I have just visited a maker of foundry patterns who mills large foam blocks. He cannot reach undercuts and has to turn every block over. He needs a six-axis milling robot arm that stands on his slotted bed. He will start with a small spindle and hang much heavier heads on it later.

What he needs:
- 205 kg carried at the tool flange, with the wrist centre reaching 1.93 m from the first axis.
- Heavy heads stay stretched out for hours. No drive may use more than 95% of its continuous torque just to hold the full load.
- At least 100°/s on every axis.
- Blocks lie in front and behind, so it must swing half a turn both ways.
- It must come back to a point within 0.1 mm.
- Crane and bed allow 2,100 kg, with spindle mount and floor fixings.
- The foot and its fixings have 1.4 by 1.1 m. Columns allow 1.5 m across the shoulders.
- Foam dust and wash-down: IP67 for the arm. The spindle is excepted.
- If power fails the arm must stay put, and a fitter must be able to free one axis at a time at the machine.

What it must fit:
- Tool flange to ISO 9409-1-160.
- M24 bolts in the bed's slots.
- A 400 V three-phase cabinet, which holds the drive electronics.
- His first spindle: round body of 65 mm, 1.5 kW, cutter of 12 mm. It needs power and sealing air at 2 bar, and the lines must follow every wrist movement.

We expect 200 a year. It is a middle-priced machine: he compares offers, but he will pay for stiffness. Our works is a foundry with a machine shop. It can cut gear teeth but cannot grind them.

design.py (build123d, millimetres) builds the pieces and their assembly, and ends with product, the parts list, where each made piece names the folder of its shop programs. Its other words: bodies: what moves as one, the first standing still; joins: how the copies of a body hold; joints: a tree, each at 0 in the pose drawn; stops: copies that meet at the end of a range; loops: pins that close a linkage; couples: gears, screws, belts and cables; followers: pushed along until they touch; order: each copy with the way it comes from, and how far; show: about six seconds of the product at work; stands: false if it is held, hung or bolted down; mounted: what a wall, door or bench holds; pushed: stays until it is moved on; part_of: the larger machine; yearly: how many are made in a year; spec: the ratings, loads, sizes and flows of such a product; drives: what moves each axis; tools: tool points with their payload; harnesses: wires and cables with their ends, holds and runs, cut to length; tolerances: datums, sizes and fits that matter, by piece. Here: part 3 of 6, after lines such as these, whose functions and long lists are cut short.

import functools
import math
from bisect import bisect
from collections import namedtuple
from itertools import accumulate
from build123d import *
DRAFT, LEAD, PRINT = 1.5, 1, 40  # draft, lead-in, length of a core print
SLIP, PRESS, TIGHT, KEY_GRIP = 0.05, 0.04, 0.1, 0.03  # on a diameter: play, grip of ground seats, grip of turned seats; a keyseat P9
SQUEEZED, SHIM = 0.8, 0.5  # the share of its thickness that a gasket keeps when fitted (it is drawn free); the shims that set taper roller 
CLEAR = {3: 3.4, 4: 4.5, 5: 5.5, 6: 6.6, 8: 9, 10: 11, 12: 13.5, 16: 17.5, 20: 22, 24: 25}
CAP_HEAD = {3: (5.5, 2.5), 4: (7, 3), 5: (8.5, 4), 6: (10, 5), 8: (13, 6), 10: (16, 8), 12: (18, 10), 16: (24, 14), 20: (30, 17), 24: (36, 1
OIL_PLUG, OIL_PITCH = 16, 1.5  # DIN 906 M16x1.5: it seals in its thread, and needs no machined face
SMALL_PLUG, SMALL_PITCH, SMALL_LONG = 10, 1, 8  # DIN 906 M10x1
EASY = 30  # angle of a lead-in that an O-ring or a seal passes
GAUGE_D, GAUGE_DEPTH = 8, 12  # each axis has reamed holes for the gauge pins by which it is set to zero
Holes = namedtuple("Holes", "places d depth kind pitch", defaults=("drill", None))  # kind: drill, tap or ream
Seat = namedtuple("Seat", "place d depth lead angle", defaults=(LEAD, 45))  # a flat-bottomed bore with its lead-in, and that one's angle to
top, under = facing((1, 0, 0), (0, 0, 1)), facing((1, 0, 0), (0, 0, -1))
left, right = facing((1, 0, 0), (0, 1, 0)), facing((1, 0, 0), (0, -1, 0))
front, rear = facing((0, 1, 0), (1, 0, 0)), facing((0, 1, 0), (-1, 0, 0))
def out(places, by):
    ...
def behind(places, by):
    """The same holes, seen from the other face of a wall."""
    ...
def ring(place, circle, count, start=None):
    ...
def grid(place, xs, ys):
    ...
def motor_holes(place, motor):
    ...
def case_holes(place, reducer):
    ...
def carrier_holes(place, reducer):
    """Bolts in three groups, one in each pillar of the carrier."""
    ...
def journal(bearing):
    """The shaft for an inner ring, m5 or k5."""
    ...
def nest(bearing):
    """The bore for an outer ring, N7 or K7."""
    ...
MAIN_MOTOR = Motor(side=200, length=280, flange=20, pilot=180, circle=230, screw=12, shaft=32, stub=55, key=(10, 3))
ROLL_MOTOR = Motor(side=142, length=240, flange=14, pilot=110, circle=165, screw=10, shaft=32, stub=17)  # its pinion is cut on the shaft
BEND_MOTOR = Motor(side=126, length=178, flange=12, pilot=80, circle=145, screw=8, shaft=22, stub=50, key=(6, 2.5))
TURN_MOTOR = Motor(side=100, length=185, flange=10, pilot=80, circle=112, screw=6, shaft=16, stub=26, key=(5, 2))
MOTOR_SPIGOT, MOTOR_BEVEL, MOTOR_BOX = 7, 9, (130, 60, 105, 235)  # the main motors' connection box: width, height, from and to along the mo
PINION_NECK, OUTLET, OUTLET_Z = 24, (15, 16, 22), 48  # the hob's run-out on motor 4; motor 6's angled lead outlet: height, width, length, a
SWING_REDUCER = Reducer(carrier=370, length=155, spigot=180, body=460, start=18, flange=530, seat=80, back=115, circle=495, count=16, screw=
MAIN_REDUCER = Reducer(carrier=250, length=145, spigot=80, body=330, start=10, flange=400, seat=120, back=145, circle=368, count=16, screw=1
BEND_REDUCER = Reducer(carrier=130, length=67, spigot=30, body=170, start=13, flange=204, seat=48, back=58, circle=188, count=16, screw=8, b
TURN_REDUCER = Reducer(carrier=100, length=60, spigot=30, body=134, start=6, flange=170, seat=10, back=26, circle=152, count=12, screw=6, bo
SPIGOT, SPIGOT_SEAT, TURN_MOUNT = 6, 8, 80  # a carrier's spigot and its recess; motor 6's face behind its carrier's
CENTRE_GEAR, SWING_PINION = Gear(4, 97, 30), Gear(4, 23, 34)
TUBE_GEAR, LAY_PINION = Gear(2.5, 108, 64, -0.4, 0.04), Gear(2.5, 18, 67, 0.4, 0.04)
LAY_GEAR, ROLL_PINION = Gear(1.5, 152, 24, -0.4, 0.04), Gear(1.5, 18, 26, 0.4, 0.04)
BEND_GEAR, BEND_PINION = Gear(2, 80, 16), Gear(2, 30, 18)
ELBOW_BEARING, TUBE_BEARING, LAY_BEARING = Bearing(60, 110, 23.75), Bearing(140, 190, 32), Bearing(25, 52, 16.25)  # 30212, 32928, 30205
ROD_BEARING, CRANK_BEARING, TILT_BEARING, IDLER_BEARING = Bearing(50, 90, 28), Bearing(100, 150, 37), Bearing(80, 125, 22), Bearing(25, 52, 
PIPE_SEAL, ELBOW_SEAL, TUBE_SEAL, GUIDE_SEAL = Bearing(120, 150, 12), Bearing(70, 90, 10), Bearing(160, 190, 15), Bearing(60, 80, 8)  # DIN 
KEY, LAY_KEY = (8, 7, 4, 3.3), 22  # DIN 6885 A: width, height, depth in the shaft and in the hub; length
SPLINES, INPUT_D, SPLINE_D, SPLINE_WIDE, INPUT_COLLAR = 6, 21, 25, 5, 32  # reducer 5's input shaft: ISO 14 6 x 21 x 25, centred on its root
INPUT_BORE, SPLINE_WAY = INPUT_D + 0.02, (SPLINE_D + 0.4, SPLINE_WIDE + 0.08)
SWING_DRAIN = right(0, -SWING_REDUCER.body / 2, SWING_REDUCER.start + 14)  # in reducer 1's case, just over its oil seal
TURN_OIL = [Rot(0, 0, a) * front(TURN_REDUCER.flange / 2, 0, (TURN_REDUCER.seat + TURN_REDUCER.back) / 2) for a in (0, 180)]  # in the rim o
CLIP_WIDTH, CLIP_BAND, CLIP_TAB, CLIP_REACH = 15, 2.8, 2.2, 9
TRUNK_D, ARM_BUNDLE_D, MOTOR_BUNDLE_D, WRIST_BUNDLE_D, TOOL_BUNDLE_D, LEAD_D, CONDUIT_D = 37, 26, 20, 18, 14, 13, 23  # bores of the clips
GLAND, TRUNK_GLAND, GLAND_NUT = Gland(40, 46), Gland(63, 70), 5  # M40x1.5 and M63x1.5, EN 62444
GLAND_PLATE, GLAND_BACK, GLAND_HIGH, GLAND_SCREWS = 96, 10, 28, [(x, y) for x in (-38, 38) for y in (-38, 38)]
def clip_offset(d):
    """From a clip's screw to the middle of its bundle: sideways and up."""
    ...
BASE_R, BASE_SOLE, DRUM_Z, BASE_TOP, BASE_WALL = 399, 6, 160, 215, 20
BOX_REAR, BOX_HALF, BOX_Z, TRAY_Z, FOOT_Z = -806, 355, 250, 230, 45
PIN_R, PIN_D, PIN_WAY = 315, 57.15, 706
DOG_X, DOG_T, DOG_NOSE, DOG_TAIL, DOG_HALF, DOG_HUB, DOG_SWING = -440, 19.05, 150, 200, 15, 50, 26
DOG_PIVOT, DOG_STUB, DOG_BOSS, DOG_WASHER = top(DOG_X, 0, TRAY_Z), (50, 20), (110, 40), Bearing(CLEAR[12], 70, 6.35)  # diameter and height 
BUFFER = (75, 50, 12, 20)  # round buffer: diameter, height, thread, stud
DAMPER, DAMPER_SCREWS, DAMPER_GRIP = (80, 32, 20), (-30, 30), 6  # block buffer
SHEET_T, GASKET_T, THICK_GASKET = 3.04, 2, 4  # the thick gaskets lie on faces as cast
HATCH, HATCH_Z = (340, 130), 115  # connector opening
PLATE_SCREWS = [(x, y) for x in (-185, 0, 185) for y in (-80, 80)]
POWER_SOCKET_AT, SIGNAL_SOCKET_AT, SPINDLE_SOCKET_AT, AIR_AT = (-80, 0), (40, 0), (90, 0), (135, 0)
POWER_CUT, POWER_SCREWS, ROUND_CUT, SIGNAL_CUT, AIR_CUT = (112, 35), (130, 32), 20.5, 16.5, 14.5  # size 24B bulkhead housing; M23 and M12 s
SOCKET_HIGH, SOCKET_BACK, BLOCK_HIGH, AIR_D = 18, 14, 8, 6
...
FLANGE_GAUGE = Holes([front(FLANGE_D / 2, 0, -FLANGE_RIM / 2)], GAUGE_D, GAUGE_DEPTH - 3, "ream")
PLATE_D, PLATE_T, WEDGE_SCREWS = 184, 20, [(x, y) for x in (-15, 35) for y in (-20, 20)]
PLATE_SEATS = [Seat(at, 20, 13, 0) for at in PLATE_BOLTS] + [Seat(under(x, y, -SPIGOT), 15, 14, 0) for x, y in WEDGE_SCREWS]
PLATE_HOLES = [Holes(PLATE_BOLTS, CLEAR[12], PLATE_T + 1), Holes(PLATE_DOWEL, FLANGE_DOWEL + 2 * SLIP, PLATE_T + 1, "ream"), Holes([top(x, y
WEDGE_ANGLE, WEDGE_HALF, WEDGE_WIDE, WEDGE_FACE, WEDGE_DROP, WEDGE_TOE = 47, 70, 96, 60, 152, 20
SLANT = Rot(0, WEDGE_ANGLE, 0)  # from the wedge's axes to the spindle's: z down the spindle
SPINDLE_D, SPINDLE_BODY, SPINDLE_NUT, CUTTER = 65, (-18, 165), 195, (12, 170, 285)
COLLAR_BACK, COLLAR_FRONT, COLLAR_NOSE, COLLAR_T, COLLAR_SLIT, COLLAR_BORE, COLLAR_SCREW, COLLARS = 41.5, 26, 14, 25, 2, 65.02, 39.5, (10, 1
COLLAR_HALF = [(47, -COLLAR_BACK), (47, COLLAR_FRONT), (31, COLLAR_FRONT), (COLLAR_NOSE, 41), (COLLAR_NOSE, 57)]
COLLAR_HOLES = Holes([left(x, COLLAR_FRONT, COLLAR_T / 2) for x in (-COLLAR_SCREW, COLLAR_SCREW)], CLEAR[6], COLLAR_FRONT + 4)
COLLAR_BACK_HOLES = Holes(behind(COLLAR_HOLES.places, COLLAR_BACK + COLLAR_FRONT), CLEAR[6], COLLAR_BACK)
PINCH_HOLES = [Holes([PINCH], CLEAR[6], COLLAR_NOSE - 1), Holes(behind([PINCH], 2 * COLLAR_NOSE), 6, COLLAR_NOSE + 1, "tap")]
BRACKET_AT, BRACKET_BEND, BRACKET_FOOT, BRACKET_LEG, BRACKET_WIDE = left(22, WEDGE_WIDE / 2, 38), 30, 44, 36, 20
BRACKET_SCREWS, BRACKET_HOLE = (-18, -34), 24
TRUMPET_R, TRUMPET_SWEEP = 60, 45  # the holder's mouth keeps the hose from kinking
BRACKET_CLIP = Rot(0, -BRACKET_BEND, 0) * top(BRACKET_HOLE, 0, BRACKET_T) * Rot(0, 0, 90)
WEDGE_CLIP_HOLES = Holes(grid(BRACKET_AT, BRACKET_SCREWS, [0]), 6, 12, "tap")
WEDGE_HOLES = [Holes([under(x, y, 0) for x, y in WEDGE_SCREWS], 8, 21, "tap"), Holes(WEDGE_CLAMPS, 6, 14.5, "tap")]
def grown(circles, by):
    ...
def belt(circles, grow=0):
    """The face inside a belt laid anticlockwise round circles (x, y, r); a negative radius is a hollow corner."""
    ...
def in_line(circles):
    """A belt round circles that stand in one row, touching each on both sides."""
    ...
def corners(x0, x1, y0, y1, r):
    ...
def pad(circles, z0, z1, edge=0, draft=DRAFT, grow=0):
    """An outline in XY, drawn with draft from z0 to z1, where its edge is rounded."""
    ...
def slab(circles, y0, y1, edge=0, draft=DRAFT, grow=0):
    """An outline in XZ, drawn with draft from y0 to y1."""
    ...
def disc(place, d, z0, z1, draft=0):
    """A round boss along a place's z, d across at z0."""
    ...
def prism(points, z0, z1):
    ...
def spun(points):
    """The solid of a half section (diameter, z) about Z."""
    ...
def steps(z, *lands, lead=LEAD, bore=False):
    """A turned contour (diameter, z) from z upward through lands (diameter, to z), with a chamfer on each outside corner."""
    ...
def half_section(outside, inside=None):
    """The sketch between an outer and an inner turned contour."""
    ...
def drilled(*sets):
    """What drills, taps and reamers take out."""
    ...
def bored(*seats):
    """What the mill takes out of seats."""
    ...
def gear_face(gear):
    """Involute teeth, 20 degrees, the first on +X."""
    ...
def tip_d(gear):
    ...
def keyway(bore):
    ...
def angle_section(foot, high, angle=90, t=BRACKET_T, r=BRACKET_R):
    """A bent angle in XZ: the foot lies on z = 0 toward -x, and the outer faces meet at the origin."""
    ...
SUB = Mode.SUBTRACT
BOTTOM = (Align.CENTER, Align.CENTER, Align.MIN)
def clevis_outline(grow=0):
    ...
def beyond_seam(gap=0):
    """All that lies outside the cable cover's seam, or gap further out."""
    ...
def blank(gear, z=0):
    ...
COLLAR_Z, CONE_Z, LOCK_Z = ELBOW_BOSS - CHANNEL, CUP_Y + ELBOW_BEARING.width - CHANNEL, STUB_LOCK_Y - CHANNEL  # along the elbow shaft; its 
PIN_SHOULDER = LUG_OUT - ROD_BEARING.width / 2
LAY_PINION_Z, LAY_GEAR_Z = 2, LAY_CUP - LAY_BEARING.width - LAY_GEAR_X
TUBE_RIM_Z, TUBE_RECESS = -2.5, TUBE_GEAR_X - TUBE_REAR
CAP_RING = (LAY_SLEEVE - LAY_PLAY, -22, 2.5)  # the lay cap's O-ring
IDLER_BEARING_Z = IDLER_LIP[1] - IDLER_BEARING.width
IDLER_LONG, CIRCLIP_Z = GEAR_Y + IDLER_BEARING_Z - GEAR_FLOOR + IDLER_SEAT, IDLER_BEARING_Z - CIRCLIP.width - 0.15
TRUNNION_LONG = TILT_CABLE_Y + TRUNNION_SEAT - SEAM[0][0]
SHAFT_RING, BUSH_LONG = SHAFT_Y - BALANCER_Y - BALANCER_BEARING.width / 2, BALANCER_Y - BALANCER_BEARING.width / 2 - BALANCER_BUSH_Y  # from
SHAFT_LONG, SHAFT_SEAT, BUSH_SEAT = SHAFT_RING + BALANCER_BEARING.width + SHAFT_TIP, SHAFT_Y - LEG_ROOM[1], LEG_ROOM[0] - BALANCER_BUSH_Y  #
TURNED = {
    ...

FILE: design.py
    "rod_shaft": (steps(-PIN_RIM, (PIN_FLANGE, 0), (LUG_BORE + PRESS, PIN_SHOULDER), (journal(ROD_BEARING), LUG_OUT + PIN_END)), None),
    "thrust_bush": (steps(0, (LUG_BORE + PRESS / 2, PIN_SHOULDER)),
                    steps(0, (18, BUSH_WELL), (CLEAR[10], LUG_OUT - PIN_END - 2), (ROD_BEARING.bore, PIN_SHOULDER - LEAD), lead=0, bore=True) + [(ROD_BEARING.bore + 2 * LEAD, PIN_SHOULDER)]),
    "balancer_shaft": (steps(-SHAFT_FLANGE[1], (SHAFT_FLANGE[0], 0), (SHAFT_BORE + PRESS, SHAFT_SEAT), (SHAFT_BORE - 2, SHAFT_RING - SHAFT_SHOULDER[1]), (SHAFT_SHOULDER[0], SHAFT_RING), (journal(BALANCER_BEARING), SHAFT_LONG), lead=0.5), None),
    "balancer_bush": (steps(0, (SHAFT_BORE + PRESS / 2, BUSH_SEAT), (SHAFT_BORE - 2, BUSH_LONG - SHAFT_SHOULDER[1]), (SHAFT_SHOULDER[0], BUSH_LONG), lead=0.5), None),
    "rod_seal": (steps(ROD_BEARING.width / 2, (ROD_BEARING.d + PRESS, ROD_HALF), (104, LUG_IN - 1), lead=0.5), steps(ROD_BEARING.width / 2, (78, ROD_BEARING.width / 2 + 2), (LUG_BORE + 0.3, LUG_IN - 1), lead=0.5, bore=True)),
    "forearm_tube": (steps(TUBE_REAR, (journal(TUBE_BEARING), REAR_CUP + 3))[:-1] + [(TUBE_BEARING.bore - 2, REAR_CUP + 12), (TUBE_BEARING.bore - 2, FRONT_CUP - 12)]
                     + steps(FRONT_CUP - 3, (journal(TUBE_BEARING), FRONT_CUP + TUBE_BEARING.width), (TUBE_SEAL.bore, NOSE_X + 3), (TUBE_D, NOSE_X + 40))[1:-1]
                     + [(TUBE_WAIST, TUBE_FRONT - JOINT_T - 20)] + steps(TUBE_FRONT - JOINT_T - 20, (TUBE_WAIST, TUBE_FRONT - JOINT_T), (JOINT_D, TUBE_FRONT), (JOINT_SPIGOT - 3 * SLIP, TUBE_FRONT + SPIGOT))[2:],
                     [(TUBE_BORE, TUBE_REAR), (TUBE_BORE, REAR_CUP), (108, REAR_CUP + 40), (108, NOSE_X - 20), (NECK_BORE, NOSE_X + 40), (NECK_BORE - 10, TUBE_FRONT + SPIGOT)]),
    "tube_gear": (blank(TUBE_GEAR, TUBE_RIM_Z),
                  steps(TUBE_RIM_Z, (TUBE_BEARING.d, 0), (GEAR_SEAT, TUBE_RECESS), (GUIDE_SEAL.bore, TUBE_RECESS + GEAR_WEB), (220, TUBE_RIM_Z + TUBE_GEAR.width), bore=True)),
    "lay_sleeve": (steps(LAY_BOSS - LAY_CUP - LAY_FLOOR, (LAY_SLEEVE - LAY_PLAY, 0), lead=0.5), None),
    "lay_cap": (steps(-LID_PAD, (LAY_SLEEVE - LAY_PLAY, LAY_PROUD - LAY_RIM[1]), (LAY_RIM[0], LAY_PROUD), lead=0.5), None),
    "lay_shaft": (steps(-LAY_JOURNAL, (journal(LAY_BEARING), 0), (32, LAY_PINION_Z), lead=0.5)[:-2] + [(32, LAY_PINION_Z), *blank(LAY_PINION, LAY_PINION_Z), (36, LAY_PINION_Z + LAY_PINION.width)]
                  + [(36, LAY_GEAR_Z), (LAY_SEAT + LAY_GRIP, LAY_GEAR_Z)] + steps(LAY_GEAR_Z, (LAY_SEAT + LAY_GRIP, LAY_SPAN), (journal(LAY_BEARING), LAY_SPAN + LAY_JOURNAL), lead=0.5)[2:], None),
    "lay_gear": (blank(LAY_GEAR), steps(0, (LAY_SEAT, LAY_GEAR.width), bore=True)),
    "cable_guide": (steps(0, (GUIDE_SEAL.bore + TIGHT, GUIDE_LONG)), steps(0, (GUIDE_BORE, GUIDE_LONG), lead=1.5, bore=True)),
    "wrist_gear": (blank(BEND_GEAR), steps(0, (INPUT_BORE, BEND_GEAR.width), lead=0.5, bore=True)),
    "idler_gear": (steps(IDLER_HUB[1], (IDLER_HUB[0], 0), (tip_d(BEND_GEAR), BEND_GEAR.width), lead=0),
                   steps(IDLER_HUB[1], (nest(IDLER_BEARING), CIRCLIP_Z), bore=True)[:2]
                   + steps(IDLER_HUB[1], (nest(IDLER_BEARING), CIRCLIP_Z), (CIRCLIP.d, IDLER_BEARING_Z), (nest(IDLER_BEARING), IDLER_LIP[1]), (IDLER_LIP[0], BEND_GEAR.width), lead=0, bore=True)[1:]),
    "idler_pin": (steps(0, (IDLER_FOOT[0] - SLIP, IDLER_FOOT[1]), (IDLER_ROOT, IDLER_LONG), (journal(IDLER_BEARING), IDLER_LONG + IDLER_BEARING.width - 0.5), lead=0.5), steps(0, (CLEAR[12], IDLER_LONG + IDLER_BEARING.width - 0.5), lead=0, bore=True)),
    "tilt_trunnion": (steps(0, (journal(TILT_BEARING), TRUNNION_LONG), (TRUNNION_RIM[0], TRUNNION_LONG + TRUNNION_RIM[1]), lead=0.5), steps(0, (TRUNNION_BORE, TRUNNION_LONG + TRUNNION_RIM[1]), lead=2, bore=True)),
    "tool_flange": (steps(-FLANGE_T, (110, -FLANGE_RIM), (FLANGE_D, 0), lead=1.5), steps(-FLANGE_T, (TURN_REDUCER.spigot, -SPIGOT_SEAT), (FLANGE_PILOT, 0), bore=True)),
    "tool_adapter": (steps(-SPIGOT, (FLANGE_PILOT - SLIP, 0), (PLATE_D, PLATE_T), lead=1.5), None),
}
PIN_HOLES = [Holes([front(PIN_D / 2, 0, PIN_SCREW_Z)], 10, 22, "tap")]
STUB_HOLES = [Holes([top(0, 0, CONE_Z + NUT.width + 2)], 20, 30, "tap")]  # for the puller
LAY_SLEEVE_SEAT = Seat(top(0, ECCENTRIC, 0), nest(LAY_BEARING), LAY_CUP - LAY_BOSS)
LAY_CAP_SEAT = Seat(under(0, ECCENTRIC, -LID_PAD), nest(LAY_BEARING), LAY_BEARING.width + SHIM)
SPANNER_HOLES = [Holes(ring(top(0, 0, LAY_PROUD), 62, 4, 0)[:3], 4, 5)]  # the odd one marks the throw
SLEEVE_MARK = [Holes([top(0, 31, 0)], 3, 2)]
DRIFT_HOLES = [Holes(ring(under(0, ECCENTRIC, LAY_BOSS - LAY_CUP - LAY_FLOOR), 46, 2, 0), 4, LAY_FLOOR + 1)]  # they vent the sleeve, and a drift reaches the cup through them
LAY_SHAFT_HOLES = [Holes([under(0, 0, -LAY_JOURNAL), top(0, 0, LAY_SPAN + LAY_JOURNAL)], LAY_BORE, 64)]
ROD_SHAFT_HOLES = [Holes([top(0, 0, LUG_OUT + PIN_END)], 10, 26, "tap")]
BALANCER_SHAFT_HOLES = [Holes([top(0, 0, SHAFT_LONG)], 10, 26, "tap")]
BALANCER_BUSH_SEATS = {"socket": Seat(top(0, 0, BUSH_LONG), BALANCER_BEARING.bore, SHAFT_TIP + 2, 0.5), "well": Seat(under(), *BALANCER_WELL, 0.5)}
BALANCER_BUSH_HOLES = [Holes([under(0, 0, BALANCER_WELL[1])], CLEAR[10], BUSH_LONG - BALANCER_WELL[1] - SHAFT_TIP)]
CENTRE_GEAR_HOLES = [Holes(ring(top(0, 0, CENTRE_WEB), *CENTRE_SCREWS), CLEAR[8], CENTRE_WEB + 1)]
TUBE_GEAR_HOLES = [Holes(ring(top(0, 0, TUBE_RECESS + GEAR_WEB), *GEAR_SCREWS), CLEAR[10], GEAR_WEB + 1), Holes([top(GEAR_SCREWS[0] / 2, 0, TUBE_RECESS + GEAR_WEB)], 8.2, GEAR_WEB + 1)]
TRUNNION_FACE = top(0, 0, TRUNNION_LONG + TRUNNION_RIM[1])

SUNK_SCREWS, CLIP_SCREW = ring(TRUNNION_FACE, *TRUNNION_SCREWS), ring(TRUNNION_FACE, *TRUNNION_SCREWS, 0)[-1]  # the clip stands so far back that the leads never leave the drum
DRUM_SCREWS = ring(top(), 61, 3, 0)[:2]
TRUNNION_SEATS = [Seat(at, 11, 10, 0) for at in SUNK_SCREWS]
TRUNNION_HOLES = [Holes(SUNK_SCREWS, CLEAR[6], TRUNNION_LONG + TRUNNION_RIM[1] + 1), Holes([CLIP_SCREW], 6, 12, "tap"), Holes([TRUNNION_FACE * at for at in DRUM_SCREWS], 4, 9, "tap")]
LAY_KEY_AT = Plane((LAY_SEAT / 2 - KEY[2], 0, LAY_GEAR_Z + LAY_GEAR.width / 2 + 1), (0, 0, 1), (1, 0, 0))


def turned(name, holes=(), seats=()):
    with BuildPart() as piece:
        revolve(half_section(*TURNED[name]), Axis.Z)
        for cuts in (bored(*seats), drilled(*holes)):
            if cuts:
                add(cuts, mode=SUB)
    return piece.part


def hobbed(name, gear, z=0, holes=(), keyed=0):
    with BuildPart() as wheel:
        revolve(half_section(*TURNED[name]), Axis.Z)
        if holes:
            add(drilled(*holes), mode=SUB)
        if keyed:
            extrude(keyway(keyed), gear.width, mode=SUB)
        gaps = Face(Wire.make_circle(tip_d(gear)), [gear_face(gear).outer_wire()])
        extrude(Pos(0, 0, z) * gaps, gear.width, dir=(0, 0, 1), mode=SUB)
    return wheel.part


def make_cable_pipe():
    return turned("cable_pipe")


def make_stop_pin():
    return turned("stop_pin", PIN_HOLES)


def make_centre_gear():
    return hobbed("centre_gear", CENTRE_GEAR, holes=CENTRE_GEAR_HOLES)


def make_crank_trunnion():
    return turned("crank_trunnion")


def make_elbow_shaft():
    return turned("elbow_shaft", STUB_HOLES)


def make_rod_shaft():
    return turned("rod_shaft", ROD_SHAFT_HOLES)


def make_thrust_bush():
    return turned("thrust_bush")


def make_balancer_shaft():
    return turned("balancer_shaft", BALANCER_SHAFT_HOLES)


def make_balancer_bush():
    return turned("balancer_bush", BALANCER_BUSH_HOLES, BALANCER_BUSH_SEATS.values())


def make_rod_seal():
    return turned("rod_seal")


def make_forearm_tube():
    return turned("forearm_tube", TUBE_HOLES)


def make_tube_gear():
    width, depth = GEAR_RING_GROOVE
    with BuildPart() as wheel:
        add(hobbed("tube_gear", TUBE_GEAR, TUBE_RIM_Z, TUBE_GEAR_HOLES))
        with BuildSketch(Plane.XY.offset(TUBE_RECESS)):
            Circle((sum(GEAR_RING) + width) / 2)
            Circle((sum(GEAR_RING) - width) / 2, mode=SUB)
        extrude(amount=depth, mode=SUB)
    return wheel.part


def tie_slot(seat):
    """Its mouth, on the floor of a cup's seat."""
    return seat.place * Pos(0, 0, -seat.depth)


def make_lay_sleeve():
    with BuildPart() as bush:
        add(turned("lay_sleeve", SLEEVE_MARK + DRIFT_HOLES, [LAY_SLEEVE_SEAT]))
        with BuildSketch(Plane(tie_slot(LAY_SLEEVE_SEAT))):
            SlotOverall(*TIE_SLOT[:2])
        extrude(amount=-TIE_SLOT[2], mode=SUB)
    return bush.part


def make_lay_tie():
    with BuildPart() as tie:
        Box(*TIE, TIE_LONG, align=BOTTOM)
    return tie.part


def make_lay_cap():
    with BuildPart() as cap:
        add(turned("lay_cap", SPANNER_HOLES, [LAY_CAP_SEAT]))
        add(ring_groove(*CAP_RING), mode=SUB)
        with BuildSketch(Plane(tie_slot(LAY_CAP_SEAT))):
            SlotOverall(*TIE_SLOT[:2])
        extrude(amount=-TIE_SLOT[2], mode=SUB)
    return cap.part


def make_lay_shaft():
    with BuildPart() as shaft:
        add(hobbed("lay_shaft", LAY_PINION, LAY_PINION_Z, LAY_SHAFT_HOLES))
        with BuildSketch(LAY_KEY_AT):
            SlotOverall(LAY_KEY, KEY[0] - KEY_GRIP)
        extrude(amount=KEY[2] + 1, mode=SUB)
    return shaft.part


def make_lay_gear():
    return hobbed("lay_gear", LAY_GEAR, keyed=LAY_SEAT)


def make_cable_guide():
    return turned("cable_guide")


def splines(d, wide):
    with BuildSketch() as star:
        with PolarLocations(0, SPLINES // 2, angular_range=180):
            Rectangle(d, wide)
    return star.face()


def make_wrist_gear():
    with BuildPart() as wheel:
        add(hobbed("wrist_gear", BEND_GEAR))
        extrude(splines(*SPLINE_WAY), BEND_GEAR.width, mode=SUB)
    return wheel.part


def make_idler_gear():
    return hobbed("idler_gear", BEND_GEAR)


def make_idler_pin():
    return turned("idler_pin")


def make_tilt_trunnion():
    return turned("tilt_trunnion", TRUNNION_HOLES, TRUNNION_SEATS)


def make_lead_drum():
    bore, inside, outside, lip = TRUNNION_BORE / 2 + 2, DRUM_D / 2 - DRUM_WALL, DRUM_D / 2, DRUM_LIP / 2
    with BuildPart() as drum:
        with BuildSketch(Plane.XZ.rotated((0, 0, DRUM_ARC[0]))) as side:
            Polygon((bore, 0), (outside, 0), (outside, DRUM_HIGH), (lip, DRUM_HIGH), (lip, DRUM_HIGH + DRUM_WALL), (inside, DRUM_HIGH + DRUM_WALL), (inside, DRUM_WALL), (bore, DRUM_WALL), align=None)
            fillet(side.vertices().filter_by(lambda v: v.Y > 0), 1.2)
        revolve(axis=Axis.Z, revolution_arc=DRUM_ARC[1])
        with Locations(*out(DRUM_SCREWS, DRUM_WALL)):
            Hole(CLEAR[4] / 2, DRUM_WALL)
    return drum.part


def make_tool_flange():
    return turned("tool_flange", [*FLANGE_HOLES, FLANGE_GAUGE], FLANGE_SEATS)


def make_tool_adapter():
    return turned("tool_adapter", PLATE_HOLES, PLATE_SEATS)


# ================================================================ milled and sawn pieces
def wedge_outline():
    slanted = lambda x, z: tuple((SLANT * Pos(x, 0, z)).position)[::2]
    c, s = math.cos(math.radians(WEDGE_ANGLE)), math.sin(math.radians(WEDGE_ANGLE))
    return [(-WEDGE_HALF, 0), (WEDGE_HALF, 0), (WEDGE_HALF, 66), slanted(WEDGE_TOE - WEDGE_FACE, WEDGE_DROP), slanted(-WEDGE_FACE, WEDGE_DROP), (-WEDGE_HALF, (WEDGE_FACE - WEDGE_HALF * c) / s)]


def make_spindle_bracket():
    with BuildPart() as wedge:
        with BuildSketch(Plane.XZ) as side:
            Polygon(*wedge_outline(), align=None)
            fillet(side.vertices().sort_by_distance((WEDGE_HALF, 66, 0))[0], 40)
        extrude(amount=WEDGE_WIDE / 2, both=True)
        add(drilled(*WEDGE_HOLES, WEDGE_CLIP_HOLES), mode=SUB)
    return wedge.part


def collar_outline():
    with BuildSketch() as outline:
        Polygon(*COLLAR_HALF, *[(-x, y) for x, y in COLLAR_HALF[::-1]], align=None)
        fillet([v for v in outline.vertices() if (round(abs(v.X)), round(v.Y)) in COLLAR_HALF[2:4]], 8.5)
    return outline.sketch


def make_spindle_collar():
    with BuildPart() as collar:
        with BuildSketch():
            add(collar_outline())
            Circle(COLLAR_BORE / 2, mode=SUB)
            Rectangle(COLLAR_SLIT, SPINDLE_D, align=(Align.CENTER, Align.MIN), mode=SUB)
        extrude(amount=COLLAR_T)
        add(drilled(COLLAR_HOLES, COLLAR_BACK_HOLES, *PINCH_HOLES), mode=SUB)
    return collar.part


def make_floor_clamp():
    with BuildPart() as clamp:
        Box(*CLAMP_BAR, align=(Align.CENTER, Align.MIN, Align.MIN))
        Box(CLAMP_BAR[0], CLAMP_LIP, FOOT_Z, align=(Align.CENTER, Align.MIN, Align.MIN), mode=SUB)
        Box(CLAMP_BAR[0], CLAMP_HEEL, CLAMP_RELIEF, align=(Align.CENTER, Align.MIN, Align.MIN), mode=SUB)
        add(drilled(*CLAMP_HOLES), mode=SUB)
    return clamp.part


def make_guard_tube():
    with BuildPart() as tube:
        with BuildSketch(Plane.XY.offset(GUARD_ENDS[0])):
            Circle(GUARD_D / 2)
            Circle(GUARD_D / 2 - GUARD_WALL, mode=SUB)
        extrude(amount=GUARD_ENDS[1] - GUARD_ENDS[0])
    return tube.part


# ================================================================ sheet pieces and boards
def flat(outline, t, holes=(), windows=()):
    """A cut blank on z = 0: outline and windows are belts, holes are (points, diameter)."""
    with BuildPart() as sheet:
        with BuildSketch():
            add(belt(outline))
            for window in windows:
                add(belt(window), mode=SUB)
            for points, d in holes:
                with Locations(*points):
                    Circle(d / 2, mode=SUB)
        extrude(amount=t)
    return sheet.part


def centred(length, width, r, x=0, y=0):
    return corners(x - length / 2, x + length / 2, y - width / 2, y + width / 2, r)


def four(at, dx, dy):
    return [(at[0] + i * dx / 2, at[1] + j * dy / 2) for i in (-1, 1) for j in (-1, 1)]


PLATE_OUTLINE, COVER_OUTLINE = centred(HATCH[0] + 56, HATCH[1] + 56, 12), centred(POCKET[0] - 8, POCKET[1] - 4, 26)
BRAKE_SCREWS = [s - 2 * BOARD_EDGE for s in BRAKE_BOARD]
BEZEL_OUTLINE, BEZEL_HOLES = centred(BRAKE_BOARD[0] + 6, BRAKE_BOARD[1] + 6, 8), [(four((0, 0), *BRAKE_SCREWS), CLEAR[4])]
TILT_OUTLINE, GLAND_OUTLINE = centred(2 * TILT_ROWS[0][1], 2 * TILT_ROWS[0][1], 30), centred(GLAND_PLATE, GLAND_PLATE, 10)


def make_bottom_plate():
    return flat(grown(BOTTOM_LINE, BOTTOM_RIM), BOTTOM_T, [(BOTTOM_SCREWS, CLEAR[5])])


def make_bottom_gasket():
    return flat(grown(BOTTOM_LINE, BOTTOM_RIM), THICK_GASKET, [(BOTTOM_SCREWS, CLEAR[5])], [grown(BOTTOM_LINE, -BOTTOM_RIM)])


def make_connector_plate():
    return flat(PLATE_OUTLINE, SHEET_T, [(PLATE_SCREWS, CLEAR[6]), (four(POWER_SOCKET_AT, *POWER_SCREWS), CLEAR[4]), ([SIGNAL_SOCKET_AT], SIGNAL_CUT), ([SPINDLE_SOCKET_AT], ROUND_CUT), ([AIR_AT], AIR_CUT)],
                [centred(*POWER_CUT, 2, *POWER_SOCKET_AT)])


def make_connector_gasket():
    return flat(PLATE_OUTLINE, THICK_GASKET, [(PLATE_SCREWS, CLEAR[6])], [centred(*HATCH, 20)])


def make_pocket_cover():
    return flat(COVER_OUTLINE, SHEET_T, [(POCKET_SCREWS, CLEAR[6]), (four((BRAKE_X, 0), *BRAKE_SCREWS), CLEAR[4])], [centred(*BUTTON_WINDOW, BRAKE_X, BUTTON_Y)])


def make_pocket_gasket():
    return flat(COVER_OUTLINE, GASKET_T, [(POCKET_SCREWS, CLEAR[6])], [centred(POCKET[0] - 40, POCKET[1] - 40, 10)])


def make_button_guard():
    return flat(BEZEL_OUTLINE, SHEET_T, BEZEL_HOLES, [centred(*BUTTON_WINDOW, 0, BUTTON_Y)])


def make_button_membrane():  # a finger presses the brake release buttons through it
    return flat(BEZEL_OUTLINE, GASKET_T, BEZEL_HOLES)


def make_tilt_cover():
    return flat(TILT_OUTLINE, SHEET_T, [(TILT_COVER_SCREWS, CLEAR[5])])


def make_tilt_gasket():
    return flat(TILT_OUTLINE, GASKET_T, [(TILT_COVER_SCREWS, CLEAR[5])], [centred(TILT_ROOM, TILT_ROOM, 24)])


def make_gland_plate():
    return flat(GLAND_OUTLINE, SHEET_T, [(GLAND_SCREWS, CLEAR[6]), ([(0, 0)], GLAND.thread + 0.5)])


def make_gland_gasket():
    return flat(GLAND_OUTLINE, THICK_GASKET, [(GLAND_SCREWS, CLEAR[6]), ([(0, 0)], GUIDE_SEAL.d - 4)])


def pipe_lid(t, bore):
    with BuildPart() as lid:
        with BuildSketch():
            Circle(PIPE_COVER / 2)
            Circle(bore / 2, mode=SUB)
            with Locations(*PIPE_SCREWS):
                Circle(CLEAR[6] / 2, mode=SUB)
        extrude(amount=t)
    return lid.part


def make_pipe_cover():
    return pipe_lid(SHEET_T, TRUNK_GLAND.thread + 0.5)


def make_pipe_gasket():
    return pipe_lid(THICK_GASKET, PIPE_SEAL.d + 4)


def make_guard_stay():
    return flat([(*STAY_SCREWS[1], STAY_PAD), (*GUARD_AT, GUARD_D / 2 + 12)], STAY_T, [(STAY_SCREWS, CLEAR[10]), ([GUARD_AT], GUARD_D + 0.3)])


def make_zero_strip():
    with BuildPart() as strip:
        extrude(angle_section(MARK_FOOT, MARK_HIGH, MARK_BEND, MARK_T, MARK_R), MARK_WIDE / 2, both=True)
        with Locations((-MARK_HOLE, 0, MARK_T)):
            Hole(CLEAR[12] / 2, MARK_T)
        with Locations(*[(x, y, MARK_T) for x, y in MARK_DOWELS]):
            Hole(MARK_DOWEL_HOLE / 2, MARK_T)
        with Locations(Rot(0, -MARK_BEND, 0) * Pos(MARK_HIGH, 0, 0)):
            Box(2 * MARK_NOTCH[0], MARK_NOTCH[1], 4 * MARK_T, mode=SUB)  # the zero mark
    return strip.part


def make_clip_bracket():
    with BuildPart() as bracket:
        extrude(angle_section(BRACKET_FOOT, BRACKET_LEG, BRACKET_BEND), BRACKET_WIDE / 2, both=True)
        add(drilled(Holes([BRACKET_CLIP, *grid(top(0, 0, BRACKET_T), BRACKET_SCREWS, [0])], CLEAR[6], BRACKET_T)), mode=SUB)
    return bracket.part


def hose_lobe():
    return belt(centred(*HOSE_LOBE, *tuple(HOSE_CLAMP_AT.position)[:2]))


def make_hose_bracket():
    with BuildPart() as bracket:
        extrude(angle_section(HOSE_FOOT, HOSE_TAB, HOSE_BEND), HOSE_WIDE / 2, both=True)
        extrude(hose_lobe(), BRACKET_T, dir=(0, 0, 1))
        add(drilled(Holes([top(x, y, BRACKET_T) for x, y in HOSE_SCREWS], CLEAR[8], BRACKET_T), Holes([HOSE_SOCKET], ROUND_CUT, BRACKET_T), Holes([HOSE_AIR], AIR_CUT, BRACKET_T),
                    Holes(HOSE_CLAMP_HOLES, CLEAR[10], BRACKET_T)), mode=SUB)
    return bracket.part


def make_cable_gasket():
    with BuildPart() as gasket:
        add(slab(in_line(CABLE_CHEEK), SEAM[1][0] + 2, SEAM[0][0] - 10, 0, 0, -GASKET_INSET))
        add(slab(in_line(CABLE_CHEEK), SEAM[1][0] + 2, SEAM[0][0] - 10, 0, 0, -GASKET_WIDE), mode=SUB)
        add(beyond_seam(), mode=Mode.INTERSECT)
        add(beyond_seam(SEAM_GAP / SQUEEZED), mode=SUB)
        add([disc(right(x, 0, z), CLEAR[5], 80, 130) for x, z in CABLE_COVER_SCREWS], mode=SUB)
    return gasket.part


def board(size):
    return flat(centred(*size, BOARD_CORNER), BOARD_T, [(four((0, 0), size[0] - 2 * BOARD_EDGE, size[1] - 2 * BOARD_EDGE), 4.3)])


def make_measurement_board():
    return board(MEASURE_BOARD)


def make_brake_board():
    return board(BRAKE_BOARD)


# ================================================================ bought units
def sleeve(bore, d, z0, z1):
    with BuildPart() as part:
        with BuildSketch(Plane.XY.offset(z0)):
            Circle(d / 2)
            if bore:
                Circle(bore / 2, mode=SUB)
        extrude(amount=z1 - z0)
    return part.part


def revolved(points):
    with BuildPart() as part:
        with BuildSketch(Plane.XZ):
            Polygon(*[(d / 2, z) for d, z in points], align=None)
        revolve(axis=Axis.Z)
    return part.part


def ring_groove(d, z, cord):
    """The groove for an O-ring in a pilot, from z up."""
    return spun([(d - 1.6 * cord, z), (d, z), (d, z + 1.32 * cord), (d - 1.6 * cord, z + 1.32 * cord)])


def make_o_ring(d, z, cord):
    with BuildPart() as seal:
        with Locations((0, 0, z + 0.66 * cord)):
            Torus(d / 2 - 0.3 * cord, cord / 2)
    return seal.part


def make_face_ring(bore, cord):
    """An O-ring that lies on z = 0."""
    with BuildPart() as seal:
        Torus((bore + cord) / 2, cord / 2, align=BOTTOM)
    return seal.part


def motor_seal(motor):
    return motor.pilot, 1.2 - MOTOR_SPIGOT, 2.5


def reducer_seal(reducer):
    return reducer.body, reducer.seat - 14 if reducer in (MAIN_REDUCER, BEND_REDUCER) else reducer.back + 8, 5 if reducer.body > 200 else 2.5


def stations(motor):
    """Along a servo motor from its flange: front shield, stator, brake, rear shield and resolver."""
    return [round(f * motor.length) for f in (0.06, 0.12, 0.52, 0.56, 0.7, 0.76, 0.87)]


def motor_outline(motor, grow=0):
    with BuildSketch() as outline:
        Rectangle(motor.side + 2 * grow, motor.side + 2 * grow)
        across = motor.circle - 1.5 * motor.screw - 8 + 2 * min(grow, 0)
        Rectangle(across, across, rotation=45, mode=Mode.INTERSECT)
        fillet(outline.vertices(), motor.side / 20)
    return outline.sketch


def make_motor_housing(motor):
    shield, _, _, _, back, end, _ = stations(motor)
    with BuildPart() as housing:
        with BuildSketch():
            Rectangle(motor.side, motor.side)
            Circle(motor.circle / 2 + motor.screw + 1, mode=Mode.INTERSECT)
            with Locations(*motor_holes(Pos(), motor)):
                Circle(CLEAR[motor.screw] / 2, mode=SUB)
        extrude(amount=motor.flange)
        extrude(motor_outline(motor), end)
        add(disc(under(), motor.pilot - SLIP, 0, MOTOR_SPIGOT))
        if motor == MAIN_MOTOR:
            add(front(motor.side / 2 - 30) * pad(corners(-MOTOR_BOX[0] / 2, MOTOR_BOX[0] / 2, MOTOR_BOX[2], end - 2, 8), 0, MOTOR_BOX[1] + 30, 6, 0))
        add([disc(top(), round(0.82 * motor.side), shield, back), disc(top(), 2 * motor.shaft, 0, end), disc(under(), motor.shaft + 1, 0, MOTOR_SPIGOT), ring_groove(*motor_seal(motor))], mode=SUB)
    return housing.part


def make_motor_cap(motor):
    end, grow = stations(motor)[5], 4 * (motor == MAIN_MOTOR)
    with BuildPart() as cap:
        extrude(Pos(0, 0, end) * motor_outline(motor, grow), motor.length - end)
        if motor == MAIN_MOTOR:
            chamfer(cap.edges().group_by(Axis.Z)[-1], MOTOR_BEVEL)
        else:
            fillet(cap.edges().group_by(Axis.Z)[-1], motor.side / 25)
        add(disc(top(), round(0.6 * motor.side), end, motor.length - 12), mode=SUB)
        if motor == MAIN_MOTOR:
            add(disc(top(), 110, motor.length, motor.length + 8, 20))
            add([disc(at, 10, 0, 4) for at in ring(top(0, 0, motor.length), 170, 4, 0)])  # its screws
        if motor == BEND_MOTOR:
            add(drilled(Holes([MOTOR_CLIP], 6, 10, "tap")), mode=SUB)
    return cap.part


def make_motor_stator(motor):
    return sleeve(round(0.5 * motor.side), round(0.82 * motor.side), *stations(motor)[1:3])


def motor_key(motor, z0, z1, play=0):
    """The parallel key that a motor's shaft is sold with (DIN 6885), or with play its way in a hub."""
    half, reach = motor.key[0] / 2 + play / 20, motor.shaft / 2 + motor.key[1] + play
    return [prism([(0, -half), (reach, -half), (reach, half), (0, half)], z0, z1)] if half else []


def make_motor_rotor(motor):
    _, first, last, _, _, _, tail = stations(motor)
    with BuildPart() as rotor:
        revolve(half_section(steps(-motor.stub, (motor.shaft, first), (round(0.5 * motor.side) - 2, last), (motor.shaft, tail), lead=0)), Axis.Z)
        for key in motor_key(motor, 2 - motor.stub, -MOTOR_SPIGOT - 3):
            add(key)
    return rotor.part


def make_roll_rotor():
    reach = LAY_GEAR_X + 1 - CASE_X + LID_PAD
    with BuildPart() as rotor:
        add([make_motor_rotor(ROLL_MOTOR), disc(under(), PINION_NECK, ROLL_MOTOR.stub, reach - ROLL_PINION.width)])
        fillet(rotor.edges().filter_by(GeomType.CIRCLE).group_by(SortBy.RADIUS)[0].sort_by(Axis.Z)[-1], 3)
        extrude(Pos(0, 0, -reach) * gear_face(ROLL_PINION), ROLL_PINION.width)
    return rotor.part


def make_motor_bearing(motor):
    return sleeve(motor.shaft + SLIP, 2 * motor.shaft, 0, stations(motor)[0] - 1)


def make_motor_brake(motor):
    return sleeve(motor.shaft + 1, round(0.7 * motor.side), *stations(motor)[3:5])


def make_motor_resolver(motor):
    return sleeve(motor.shaft + 1, 2 * motor.shaft + 10, *stations(motor)[5:7])


def make_pinion(gear, motor, reach):
    """Sold fitted to the motor's shaft, its far face reach before the flange."""
    with BuildPart() as pinion:
        extrude(Pos(0, 0, -reach) * gear_face(gear), gear.width)
        add(disc(under(), motor.shaft + 10 + 2 * motor.key[1], MOTOR_SPIGOT + 2, reach - gear.width))
        add([disc(under(), motor.shaft, 0, motor.stub), *motor_key(motor, -motor.stub, 0, 0.3)], mode=SUB)
    return pinion.part


def layers(reducer):
    """Between the carrier's two plates, where the cycloid discs lie."""
    return round(0.33 * reducer.length), round(0.63 * reducer.length)


def race(reducer):
    return (reducer.carrier + reducer.body) / 2


def pillars(reducer, grow=0):
    """The carrier's three pillars, and the three crank shafts between them."""
    each, spots = reducer.bolts // 3, [at.position for at in carrier_holes(Pos(), reducer)]
    groups = [[(p.X, p.Y, 0.8 * reducer.bolt + grow) for p in spots[k * each:(k + 1) * each]] for k in range(3)]
    return [belt(g) for g in groups] + [at * Face(Wire.make_circle(reducer.carrier / 16 + grow)) for at in ring(Pos(), 0.85 * reducer.bolt_circle, 3, 0)]

def make_reducer_case(reducer):
    low, high = layers(reducer)
    with BuildPart() as case:
        add([disc(top(), reducer.body - SLIP * round(reducer.body / 110), reducer.start, TURN_MOUNT if reducer == TURN_REDUCER else reducer.length), disc(top(), reducer.flange, reducer.seat, reducer.back)])
        add([disc(top(), race(reducer), 0, low), disc(top(), reducer.carrier + 2, low, high), disc(top(), race(reducer), high, reducer.length + 2)], mode=SUB)
        add([disc(at, CLEAR[reducer.screw], reducer.seat, reducer.back) for at in case_holes(top(), reducer)] + [ring_groove(*reducer_seal(reducer))], mode=SUB)
        if reducer == MAIN_REDUCER:
            add(disc(top(), ADAPTER_SPIGOT, reducer.length - ADAPTER_LIP - 1, reducer.length), mode=SUB)
        if reducer == SWING_REDUCER:
            add(drilled(DRAIN_HOLES), mode=SUB)
        if reducer == TURN_REDUCER:  # sold with its motor mount
            add([*bored(Seat(top(0, 0, TURN_MOUNT), TURN_MOTOR.pilot, TURN_MOUNT - reducer.length, angle=EASY)), *drilled(MOUNT_HOLES, TURN_PORTS)], mode=SUB)
            add([disc(at * Pos(0, 0, -TURN_PORTS.depth) * Rot(20, 0, 0), 4, 0, -28) for at in TURN_OIL], mode=SUB)  # oil ways, past the bearing to the discs
    return case.part


def sun_d(reducer):
    return reducer.bore + 30 if reducer.bore else max(round(reducer.carrier / 5), 26)


def carrier_grip(reducer):
    return reducer.length - round(1.25 * reducer.bolt - 0.1)


def carrier_threads(reducer):
    return Holes(behind(carrier_holes(top(), reducer), 0), reducer.bolt, 2 * reducer.bolt, "tap")


def make_reducer_carrier(reducer):
    low, high = layers(reducer)
    with BuildPart() as carrier:
        add([disc(under(), reducer.spigot - SLIP, 0, SPIGOT), disc(top(), reducer.carrier, 0, low)])
        extrude([Pos(0, 0, low) * face for face in pillars(reducer)], high - low, dir=(0, 0, 1))
        add(disc(top(), reducer.carrier, high, reducer.length))
        add([disc(top(), sun_d(reducer) + 2 * SLIP, high, reducer.length), disc(top(), sun_d(reducer) + 12, high + 4, high + 12)], mode=SUB)
        if reducer.bore:
            add(disc(top(), reducer.bore, -SPIGOT, high), mode=SUB)
        if reducer in (SWING_REDUCER, TURN_REDUCER):
            add(drilled(carrier_threads(reducer)), mode=SUB)
        else:
            with Locations(*carrier_holes(top(0, 0, reducer.length), reducer)):
                CounterBoreHole(CLEAR[reducer.bolt] / 2, CAP_HEAD[reducer.bolt][0] / 2 + 1, reducer.length - carrier_grip(reducer), reducer.length)
    return carrier.part


def make_cycloid_disc(reducer):  # its lobes stand clear of the ring's pins
    low, high = layers(reducer)
    with BuildPart() as wheel:
        with BuildSketch():
            Circle(reducer.carrier / 2 + 0.5)
            with PolarLocations(reducer.carrier * 0.555, 39):
                Circle(reducer.carrier / 16, mode=SUB)
            Circle(sun_d(reducer) / 2 + 2, mode=SUB)
            add(pillars(reducer, 1), mode=SUB)
        extrude(amount=(high - low) / 2 - 1)
    return wheel.part


def make_main_bearing(reducer):
    return sleeve(reducer.carrier + SLIP, race(reducer), 0, layers(reducer)[0] - reducer.start)


def make_reducer_input(reducer):
    first, sun = layers(reducer)[1] + 1, sun_d(reducer)
    with BuildPart() as shaft:
        add([disc(top(), sun, first, reducer.length + 2), disc(top(), sun + 12 - SLIP, first + 3 + SLIP, first + 11 - SLIP)])  # with its bearing
        if reducer == SWING_REDUCER:  # a sleeve for the centre gear
            seat = CENTRE_GEAR_Z - BASE_TOP
            add([disc(top(), 186, reducer.length + 2, seat), disc(top(), CENTRE_HUB - SLIP, seat, seat + SPIGOT_SEAT)])
            add([disc(top(), reducer.bore + 4, first, seat + SPIGOT_SEAT), *drilled(SLEEVE_HOLES)], mode=SUB)
        elif reducer == BEND_REDUCER:  # a splined shaft
            seat, long = GEAR_Y - TILT_GEAR_Y, BEND_GEAR.width - 0.5
            add([disc(top(), INPUT_COLLAR, reducer.length + 1, seat), disc(top(), INPUT_D, seat, seat + long)])
            extrude(Pos(0, 0, seat) * (splines(SPLINE_D + 1, SPLINE_WIDE) & Face(Wire.make_circle(SPLINE_D / 2))), long, dir=(0, 0, 1))
            add(drilled(INPUT_HOLES), mode=SUB)
        else:  # a gear with a keyway for the motor's shaft
            motor, face = (TURN_MOTOR, TURN_MOUNT) if reducer == TURN_REDUCER else (MAIN_MOTOR, reducer.length + ADAPTER_HIGH)
            add(disc(top(), max(sun, motor.shaft + 10), reducer.length + 1, face - MOTOR_SPIGOT - 2))
            add([disc(top(), motor.shaft + 0.02, face - motor.stub, face), *motor_key(motor, face - motor.stub, face, 0.3)], mode=SUB)
    return shaft.part


DRAIN_HOLES = Holes([SWING_DRAIN], OIL_PLUG, 23, "tap", OIL_PITCH)
TURN_PORTS = Holes(TURN_OIL, SMALL_PLUG, SMALL_LONG + 2, "tap", SMALL_PITCH)
MOUNT_HOLES = Holes(motor_holes(top(0, 0, TURN_MOUNT), TURN_MOTOR), 6, 12, "tap")
SLEEVE_HOLES = Holes(ring(top(0, 0, CENTRE_GEAR_Z - BASE_TOP), *CENTRE_SCREWS), 8, 14, "tap")
INPUT_HOLES = Holes([top(0, 0, GEAR_Y - TILT_GEAR_Y + BEND_GEAR.width - 0.5)], 10, 20, "tap")
MOTOR_CLIP = top(-42, WRIST_BUNDLE_D / 2 + CLIP_REACH, BEND_MOTOR.length) * Rot(0, 0, 90)


def raceway(bearing):
    """A taper roller bearing's outer raceway, at the cup's back and at the cone's."""
    return bearing.d - 0.38 * (bearing.d - bearing.bore), bearing.d - 0.08 * (bearing.d - bearing.bore)


def make_taper_cup(bearing):
    small, large = raceway(bearing)
    return revolved([(small, 0), (bearing.d - 2, 0), (bearing.d, 1), (bearing.d, 0.8 * bearing.width), (small + 0.8 * (large - small), 0.8 * bearing.width)])


def make_taper_cone(bearing):
    (small, large), rib = raceway(bearing), bearing.bore + 0.4 * (bearing.d - bearing.bore)
    rollers = [(small + f * (large - small) - 2 * SLIP, f * bearing.width) for f in (0.18, 0.8)]
    return revolved([(bearing.bore, 1.75), (rib - 6, 1.75), (rib - 6, rollers[0][1]), *rollers, (rib, rollers[1][1]), (rib, bearing.width), (bearing.bore + 2, bearing.width), (bearing.bore, bearing.width - 1)])


def make_bearing_ring(bearing, outer):
    """Rings of a ball or spherical roller bearing; the inner one carries the rolling set."""
    mean, rise, w = (bearing.bore + bearing.d) / 2, (bearing.d - bearing.bore) / 4, bearing.width
    if outer:
        return revolved([(mean + rise / 2, 0), *steps(0, (bearing.d, w)), (mean + rise / 2, w), (mean + rise / 2, 0.8 * w), (mean + rise, 0.7 * w), (mean + rise, 0.3 * w), (mean + rise / 2, 0.2 * w)])
    return revolved([(mean - rise, 0), *steps(0, (bearing.bore, w), bore=True), (mean - rise, w), (mean - rise, 0.8 * w), *[(mean + f * rise - 2 * SLIP, g * w) for f, g in ((0.5, 0.8), (1, 0.7), (1, 0.3), (0.5, 0.2))], (mean - rise, 0.2 * w)])


def make_shaft_seal(seal):
    shape = [(0.2, 0), (0.93, 0), (1, 0.1), (1, 1), (0.72, 1), (0.72, 0.28), (0.36, 0.28), (0.36, 0.95), (0.23, 0.95), (0, 0.76), (0, 0.68), (0.2, 0.28)]
    return revolved([(seal.bore + a * (seal.d - seal.bore), b * seal.width) for a, b in shape])


def make_lock_nut():
    with BuildPart() as nut:
        add(spun([(NUT.bore, 0), (NUT.d - 6, 0), (NUT.d, 3), (NUT.d, NUT.width), (NUT.bore, NUT.width)]))
        with PolarLocations(NUT.d / 2, 4):
            Box(6, 7, 3 * NUT.width, mode=SUB)
    return nut.part


def make_circlip():
    with BuildPart() as circlip:
        with BuildSketch():
            Circle(CIRCLIP.d / 2)
            Circle(CIRCLIP.bore / 2, mode=SUB)
            Rectangle(CIRCLIP.d, 14, align=(Align.MIN, Align.CENTER), mode=SUB)
            with PolarLocations(CIRCLIP.bore / 2 + 0.5, 2, -25, 100):  # lugs for the pliers
                Circle(3)
                Circle(1.25, mode=SUB)
        extrude(amount=CIRCLIP.width)
    return circlip.part


def make_washer(size):
    return sleeve(size.bore, size.d, 0, size.width)


def make_end_cap(d, width):
    return revolved([(d + PRESS, -width), (d + PRESS, -1), (d - 2, 0), (d - 26, 0), (d - 32, -2), (0, -2), (0, -4), (d - 6, -4), (d - 6, -width)])


def make_gauge_plug():
    return revolved([(0, 2), (GAUGE_D - 2, 2), (GAUGE_D - 2, -12), (GAUGE_D - 1, -12), (GAUGE_D + TIGHT, -9), (GAUGE_D + TIGHT, -6), (GAUGE_D - 0.4, -5), (GAUGE_D - 0.4, 0), (26, 0), (24, 4), (0, 5)])


def make_throat_plug():
    return revolved([(0, -9), (THROAT_HOLE - 1, -9), (THROAT_HOLE + 0.6, -7), (THROAT_HOLE + 0.6, 0), (THROAT_HOLE + 10, 0), (THROAT_HOLE + 7, 3), (0, 4)])


def socket_head(lands, key, depth):
    """A turned fastener through lands (diameter, to z) with a hexagon socket in its top."""
    with BuildPart() as screw:
        revolve(half_section(steps(*lands, lead=0)), Axis.Z)
        with BuildSketch(Plane.XY.offset(lands[-1][1])):
            RegularPolygon(key / 2, 6, major_radius=False)
        extrude(amount=-depth, mode=SUB)
    return screw.part


def make_screw(m, length):
    return socket_head((-length, (m, 0), (CAP_HEAD[m][0], m)), CAP_HEAD[m][1], 0.55 * m)


def make_button_screw():  # ISO 7380 M5x16
    with BuildPart() as screw:
        add(spun([(0, -16), (4, -16), (5, -15.5), (5, 0), (9.5, 0), (9.5, 0.4), (8.6, 1.1), (4, 2.75), (0, 2.75)]))
        with BuildSketch(Plane.XY.offset(1.2)):
            RegularPolygon(1.5, 6, major_radius=False)
        extrude(amount=2, mode=SUB)
    return screw.part


def make_oil_plug():
    return socket_head((-10, (OIL_PLUG, 0)), 8, 5)


def make_small_plug():
    return socket_head((-SMALL_LONG, (SMALL_PLUG, 0)), 5, 4)


def make_set_screw():
    m, length, point_d, point_long = SET_SCREW
    return socket_head((-length, (point_d, point_long - length), (m, 0)), m / 2, m / 2)


def make_stop_dog():
    return flat(in_line([(DOG_NOSE - DOG_HALF, 0, DOG_HALF), (0, 0, DOG_HUB), (DOG_HALF - DOG_TAIL, 0, DOG_HALF)]), DOG_T, [([(0, 0)], DOG_STUB[0] + 0.8)])


def make_dog_washer():
    return make_washer(DOG_WASHER)


def make_damper():
    with BuildPart() as damper:
        Box(*DAMPER, align=BOTTOM)
        fillet(damper.edges().filter_by(Axis.Z), 5)
        with Locations(*damper_holes(top(0, 0, DAMPER[2]))):
            CounterBoreHole(CLEAR[6] / 2, 6, DAMPER[2] - DAMPER_GRIP)
    return damper.part


def make_buffer():
    d, high, m, stud = BUFFER
    return revolved([(0, -stud), (m, -stud), (m, 0), (d, 0), (d, high - 3), (0, high - 3)])


def make_buffer_plate():
    return sleeve(0, BUFFER[0], BUFFER[1] - 3, BUFFER[1])


CYLINDER_TOP = BALANCER_LONG - BALANCER_STROKE - BALANCER_NECK


def balancer_eye(toward):
    """An eye on the origin, its bore along Y and its neck toward +Z or -Z."""
    with BuildPart() as eye:
        with BuildSketch(Plane.XZ):
            Circle(BALANCER_EYE[0] / 2)
            with Locations((0, toward * BALANCER_NECK / 2)):
                Rectangle(PLUNGER_D, BALANCER_NECK)
            Circle(nest(BALANCER_BEARING) / 2, mode=SUB)
        extrude(amount=BALANCER_EYE[1] / 2, both=True)
    return eye.part


def make_balancer_cylinder():
    floor, guide = BALANCER_NECK + CYLINDER_FLOOR, CYLINDER_TOP - CYLINDER_GUIDE
    with BuildPart() as cylinder:
        revolve(half_section([(0, BALANCER_NECK), *steps(BALANCER_NECK, (CYLINDER_D, CYLINDER_TOP), lead=2)],
                             [(0, floor), *steps(floor, (CYLINDER_BORE, guide), (PLUNGER_D + SLIP, CYLINDER_TOP), lead=0, bore=True)]), Axis.Z)
        add([balancer_eye(1), disc(front(CYLINDER_D / 2, 0, floor), CHARGE_VALVE[0], -2, CHARGE_VALVE[1])])
    return cylinder.part


def make_balancer_rod():
    """One collar stops it under the guide; the other is the lock nut of its eye."""
    (d, high), under_guide = PLUNGER_COLLAR, CYLINDER_TOP - CYLINDER_GUIDE - BALANCER_LONG
    with BuildPart() as rod:
        revolve(half_section(steps(under_guide - high, (d, under_guide), (PLUNGER_D, -BALANCER_NECK), (d, high - BALANCER_NECK), lead=0.5)), Axis.Z)
        add(balancer_eye(-1))
        add(bored(Seat(under(0, 0, under_guide - high), *PLUNGER_WELL, 0)), mode=SUB)
    return rod.part


def make_clevis():
    length, width, foot, corner = CLEVIS
    with BuildPart() as clevis:
        add(pad(clevis_outline(), foot, 0, LEAD, 0))
        with BuildSketch(Plane.XZ):
            with Locations((0, foot)):
                Rectangle(2 * CLEVIS_R, CLEVIS_HIGH - foot, align=(Align.CENTER, Align.MIN))
            with Locations((0, CLEVIS_HIGH)):
                Circle(CLEVIS_R)
                Circle(BALANCER_BEARING.bore / 2, mode=SUB)
        extrude(amount=CLEVIS_WIDE / 2, both=True)
        with Locations((0, 0, foot)):
            Box(length, CLEVIS_GAP, 2 * CLEVIS_HIGH, align=BOTTOM, mode=SUB)
            with GridLocations(*CLEVIS_SCREWS, 2, 2):
                Hole(CLEAR[12] / 2)
    return clevis.part


def make_clevis_pin():
    d, grip = BALANCER_BEARING.bore - 0.04, CLEVIS_WIDE / 2 + 0.2  # f8
    with BuildPart() as pin:
        revolve(half_section(steps(-CLEVIS_PIN / 2, (d, CLEVIS_PIN / 2))), Axis.Z)
        add([at * sleeve(PIN_CIRCLIP.bore, PIN_CIRCLIP.d, grip, grip + PIN_CIRCLIP.width + 0.1) for at in (top(), under())], mode=SUB)
    return pin.part


def make_pin_circlip():
    with BuildPart() as circlip:
        with BuildSketch():
            Circle(PIN_CIRCLIP.d / 2)
            with PolarLocations(PIN_CIRCLIP.d / 2 - 0.6, 2, -15, 60):  # lugs for the pliers
                Circle(2.2)
                Circle(1, mode=SUB)
            Circle(PIN_CIRCLIP.bore / 2, mode=SUB)
            Rectangle(PIN_CIRCLIP.d, 3, align=(Align.MIN, Align.CENTER), mode=SUB)
        extrude(amount=PIN_CIRCLIP.width)
    return circlip.part


def make_dowel(d, length):
    return revolved([(0, 0), *steps(0, (d, length)), (0, length)])


def make_key(length):
    with BuildPart() as key:
        with BuildSketch():
            SlotOverall(length, KEY[0])
        extrude(amount=KEY[1])
    return key.part


def make_standoff():
    with BuildPart() as post:
        with BuildSketch():
            RegularPolygon(3.5, 6, major_radius=False)
        extrude(amount=MEASURE_POST)
        add(disc(under(), 4, 0, 8))
        add(disc(top(), 4, MEASURE_POST - 9, MEASURE_POST), mode=SUB)
    return post.part


def make_clip(d):
    """A rubber-lined P-clip, its screw on the origin and the bundle along Y."""
    middle = clip_offset(d).position
    with BuildPart() as clip:
        with BuildSketch(Plane.XZ):
            with Locations((middle.X, 0)):
                Rectangle(7.5 - middle.X, CLIP_TAB, align=(Align.MIN, Align.MIN))
            with Locations((middle.X, middle.Z)):
                Circle(d / 2 + CLIP_BAND - 0.1)
                Circle(d / 2, mode=SUB)
        extrude(amount=CLIP_WIDTH / 2, both=True)
        Hole(3.2)
    return clip.part


def make_hose_holder():
    """A clip for the hose, with a trumpet toward -Y."""
    start, middle = (CONDUIT_D / 2, -CLIP_WIDTH / 2), clip_offset(CONDUIT_D).position
    with BuildPart() as holder:
        add(make_clip(CONDUIT_D))
        with BuildSketch(Plane(middle)):
            with BuildLine():
                inside, outside = [CenterArc((start[0] + TRUMPET_R, start[1]), r, 180, TRUMPET_SWEEP, mode=Mode.PRIVATE) for r in (TRUMPET_R, TRUMPET_R - CLIP_TAB)]
                add([inside, outside])
                for end in (0, 1):
                    Line(inside @ end, outside @ end)
            make_face()
        revolve(axis=Axis(middle, (0, 1, 0)))
    return holder.part


def make_hose_clamp():
    half = HOSE_CLAMP[0] / 2
    with BuildPart() as clamp:
        Box(*HOSE_CLAMP, align=BOTTOM)
        fillet(clamp.edges().filter_by(Axis.Z), 10)
        with BuildSketch(Plane.XY.offset(HOSE_CLAMP[2] / 2)):
            with BuildLine():
                flare = ThreePointArc((-half, CLAMP_MOUTH / 2), (0, CLAMP_THROAT / 2), (half, CLAMP_MOUTH / 2))
                Polyline(flare @ 1, (half, 0), (-half, 0), flare @ 0)
            make_face()
        revolve(axis=Axis((0, 0, HOSE_CLAMP[2] / 2), (1, 0, 0)), mode=SUB)
        with Locations(*grid(top(), *CLAMP_SCREWS)):
            Hole(CLEAR[10] / 2)
    return clamp.part


def make_clamp_cover():
    with BuildPart() as cover:
        with BuildSketch():
            RectangleRounded(*HOSE_CLAMP[:2], 10)
        extrude(amount=CLAMP_COVER)
        with Locations(*grid(top(), *CLAMP_SCREWS)):
            Hole(CLEAR[10] / 2)
    return cover.part


def make_round_socket(size, thread=0):
    """An M12, M23 or M40 receptacle with its contact insert, on z = 0; for a panel it has a thread behind."""
    back = [(0, -SOCKET_BACK), (thread, -SOCKET_BACK), (thread, 0)] if thread else [(0, 0)]
    collar, mouth = max(size + 5, thread + 4), round(0.82 * size)
    return revolved([*back, (collar, 0), (collar, 4), (size, 4), (size, SOCKET_HIGH), (mouth, SOCKET_HIGH), (mouth, 5), (mouth - 3, 5), (mouth - 3, SOCKET_HIGH - 0.5), (0, SOCKET_HIGH - 0.5)])


def make_back_shell():
    with BuildPart() as shell:
        revolve(half_section(steps(0, (SHELL_D, SHELL_LONG - 15), (16, SHELL_LONG)), steps(0, (20, 13), (18, SHELL_LONG - 18), (SHELL_BORE, SHELL_LONG), lead=0, bore=True)), Axis.Z)
        add(Pos(0, 0, SHELL_LONG - 12) * make_nut(14, 17, 8))
    return shell.part


def make_gland(d, size=GLAND):
    """Split cable gland for a panel, whose face is z = 0, shut on a bundle of d."""
    with BuildPart() as fitting:
        revolve(half_section(steps(-GLAND_BACK, (size.thread, 9), (size.across - 1, GLAND_HIGH), lead=1), steps(-GLAND_BACK, (d, GLAND_HIGH), lead=2, bore=True)), Axis.Z)
        add([Pos(0, 0, z) * make_nut(size.thread - 2, size.across, high) for z, high in ((0, 5), (11, 10))])
    return fitting.part


def make_nut(d, across, high, collar=0):
    with BuildPart() as nut:
        with BuildSketch():
            RegularPolygon(across / 2, 6, major_radius=False)
            Circle(d / 2, mode=SUB)
        extrude(amount=high)
        if collar:  # round its nylon ring
            add(spun([(d, high), (across - 0.6, high), (across - 2, high + collar), (d, high + collar)]))
    return nut.part


def make_air_union():
    return revolved([(6, -SOCKET_BACK), (14, -SOCKET_BACK), (14, 0), (19, 0), (19, 4), (13, 4), (13, 14), (6, 14)])


def make_block_socket(length, width):
    """The receptacle on motor 5 for a Mini-Fit or Micro-Fit plug of this size."""
    with BuildPart() as socket:
        Box(length + 3, width + 3, BLOCK_HIGH, align=BOTTOM)
        with Locations((0, 0, 1)):
            Box(length + 0.5, width + 0.5, BLOCK_HIGH, align=BOTTOM, mode=SUB)
    return socket.part


def make_outlet():
    """Motor 6's angled grommet, which lays its leads along the motor."""
    with BuildPart() as outlet:
        with Locations((0, 0, BLOCK_HIGH - OUTLET[2])):
            Box(*OUTLET, align=BOTTOM)
        fillet(outlet.edges().filter_by(Axis.Z).group_by(Axis.X)[0], 5)
    return outlet.part


def make_power_socket():
    with BuildPart() as socket:
        Box(140, 43, 8, align=BOTTOM)
        Box(120, 43, 28, align=BOTTOM)
        with Locations((0, 0, 12)):
            Box(112, 35, 28, align=BOTTOM, mode=SUB)
        with Locations((0, 0, -SOCKET_BACK)):
            Box(POWER_CUT[0] - 6, POWER_CUT[1] - 3, SOCKET_BACK, align=BOTTOM)
        with Locations(*four((0, 0), *POWER_SCREWS)):
            Hole(2)
    return socket.part
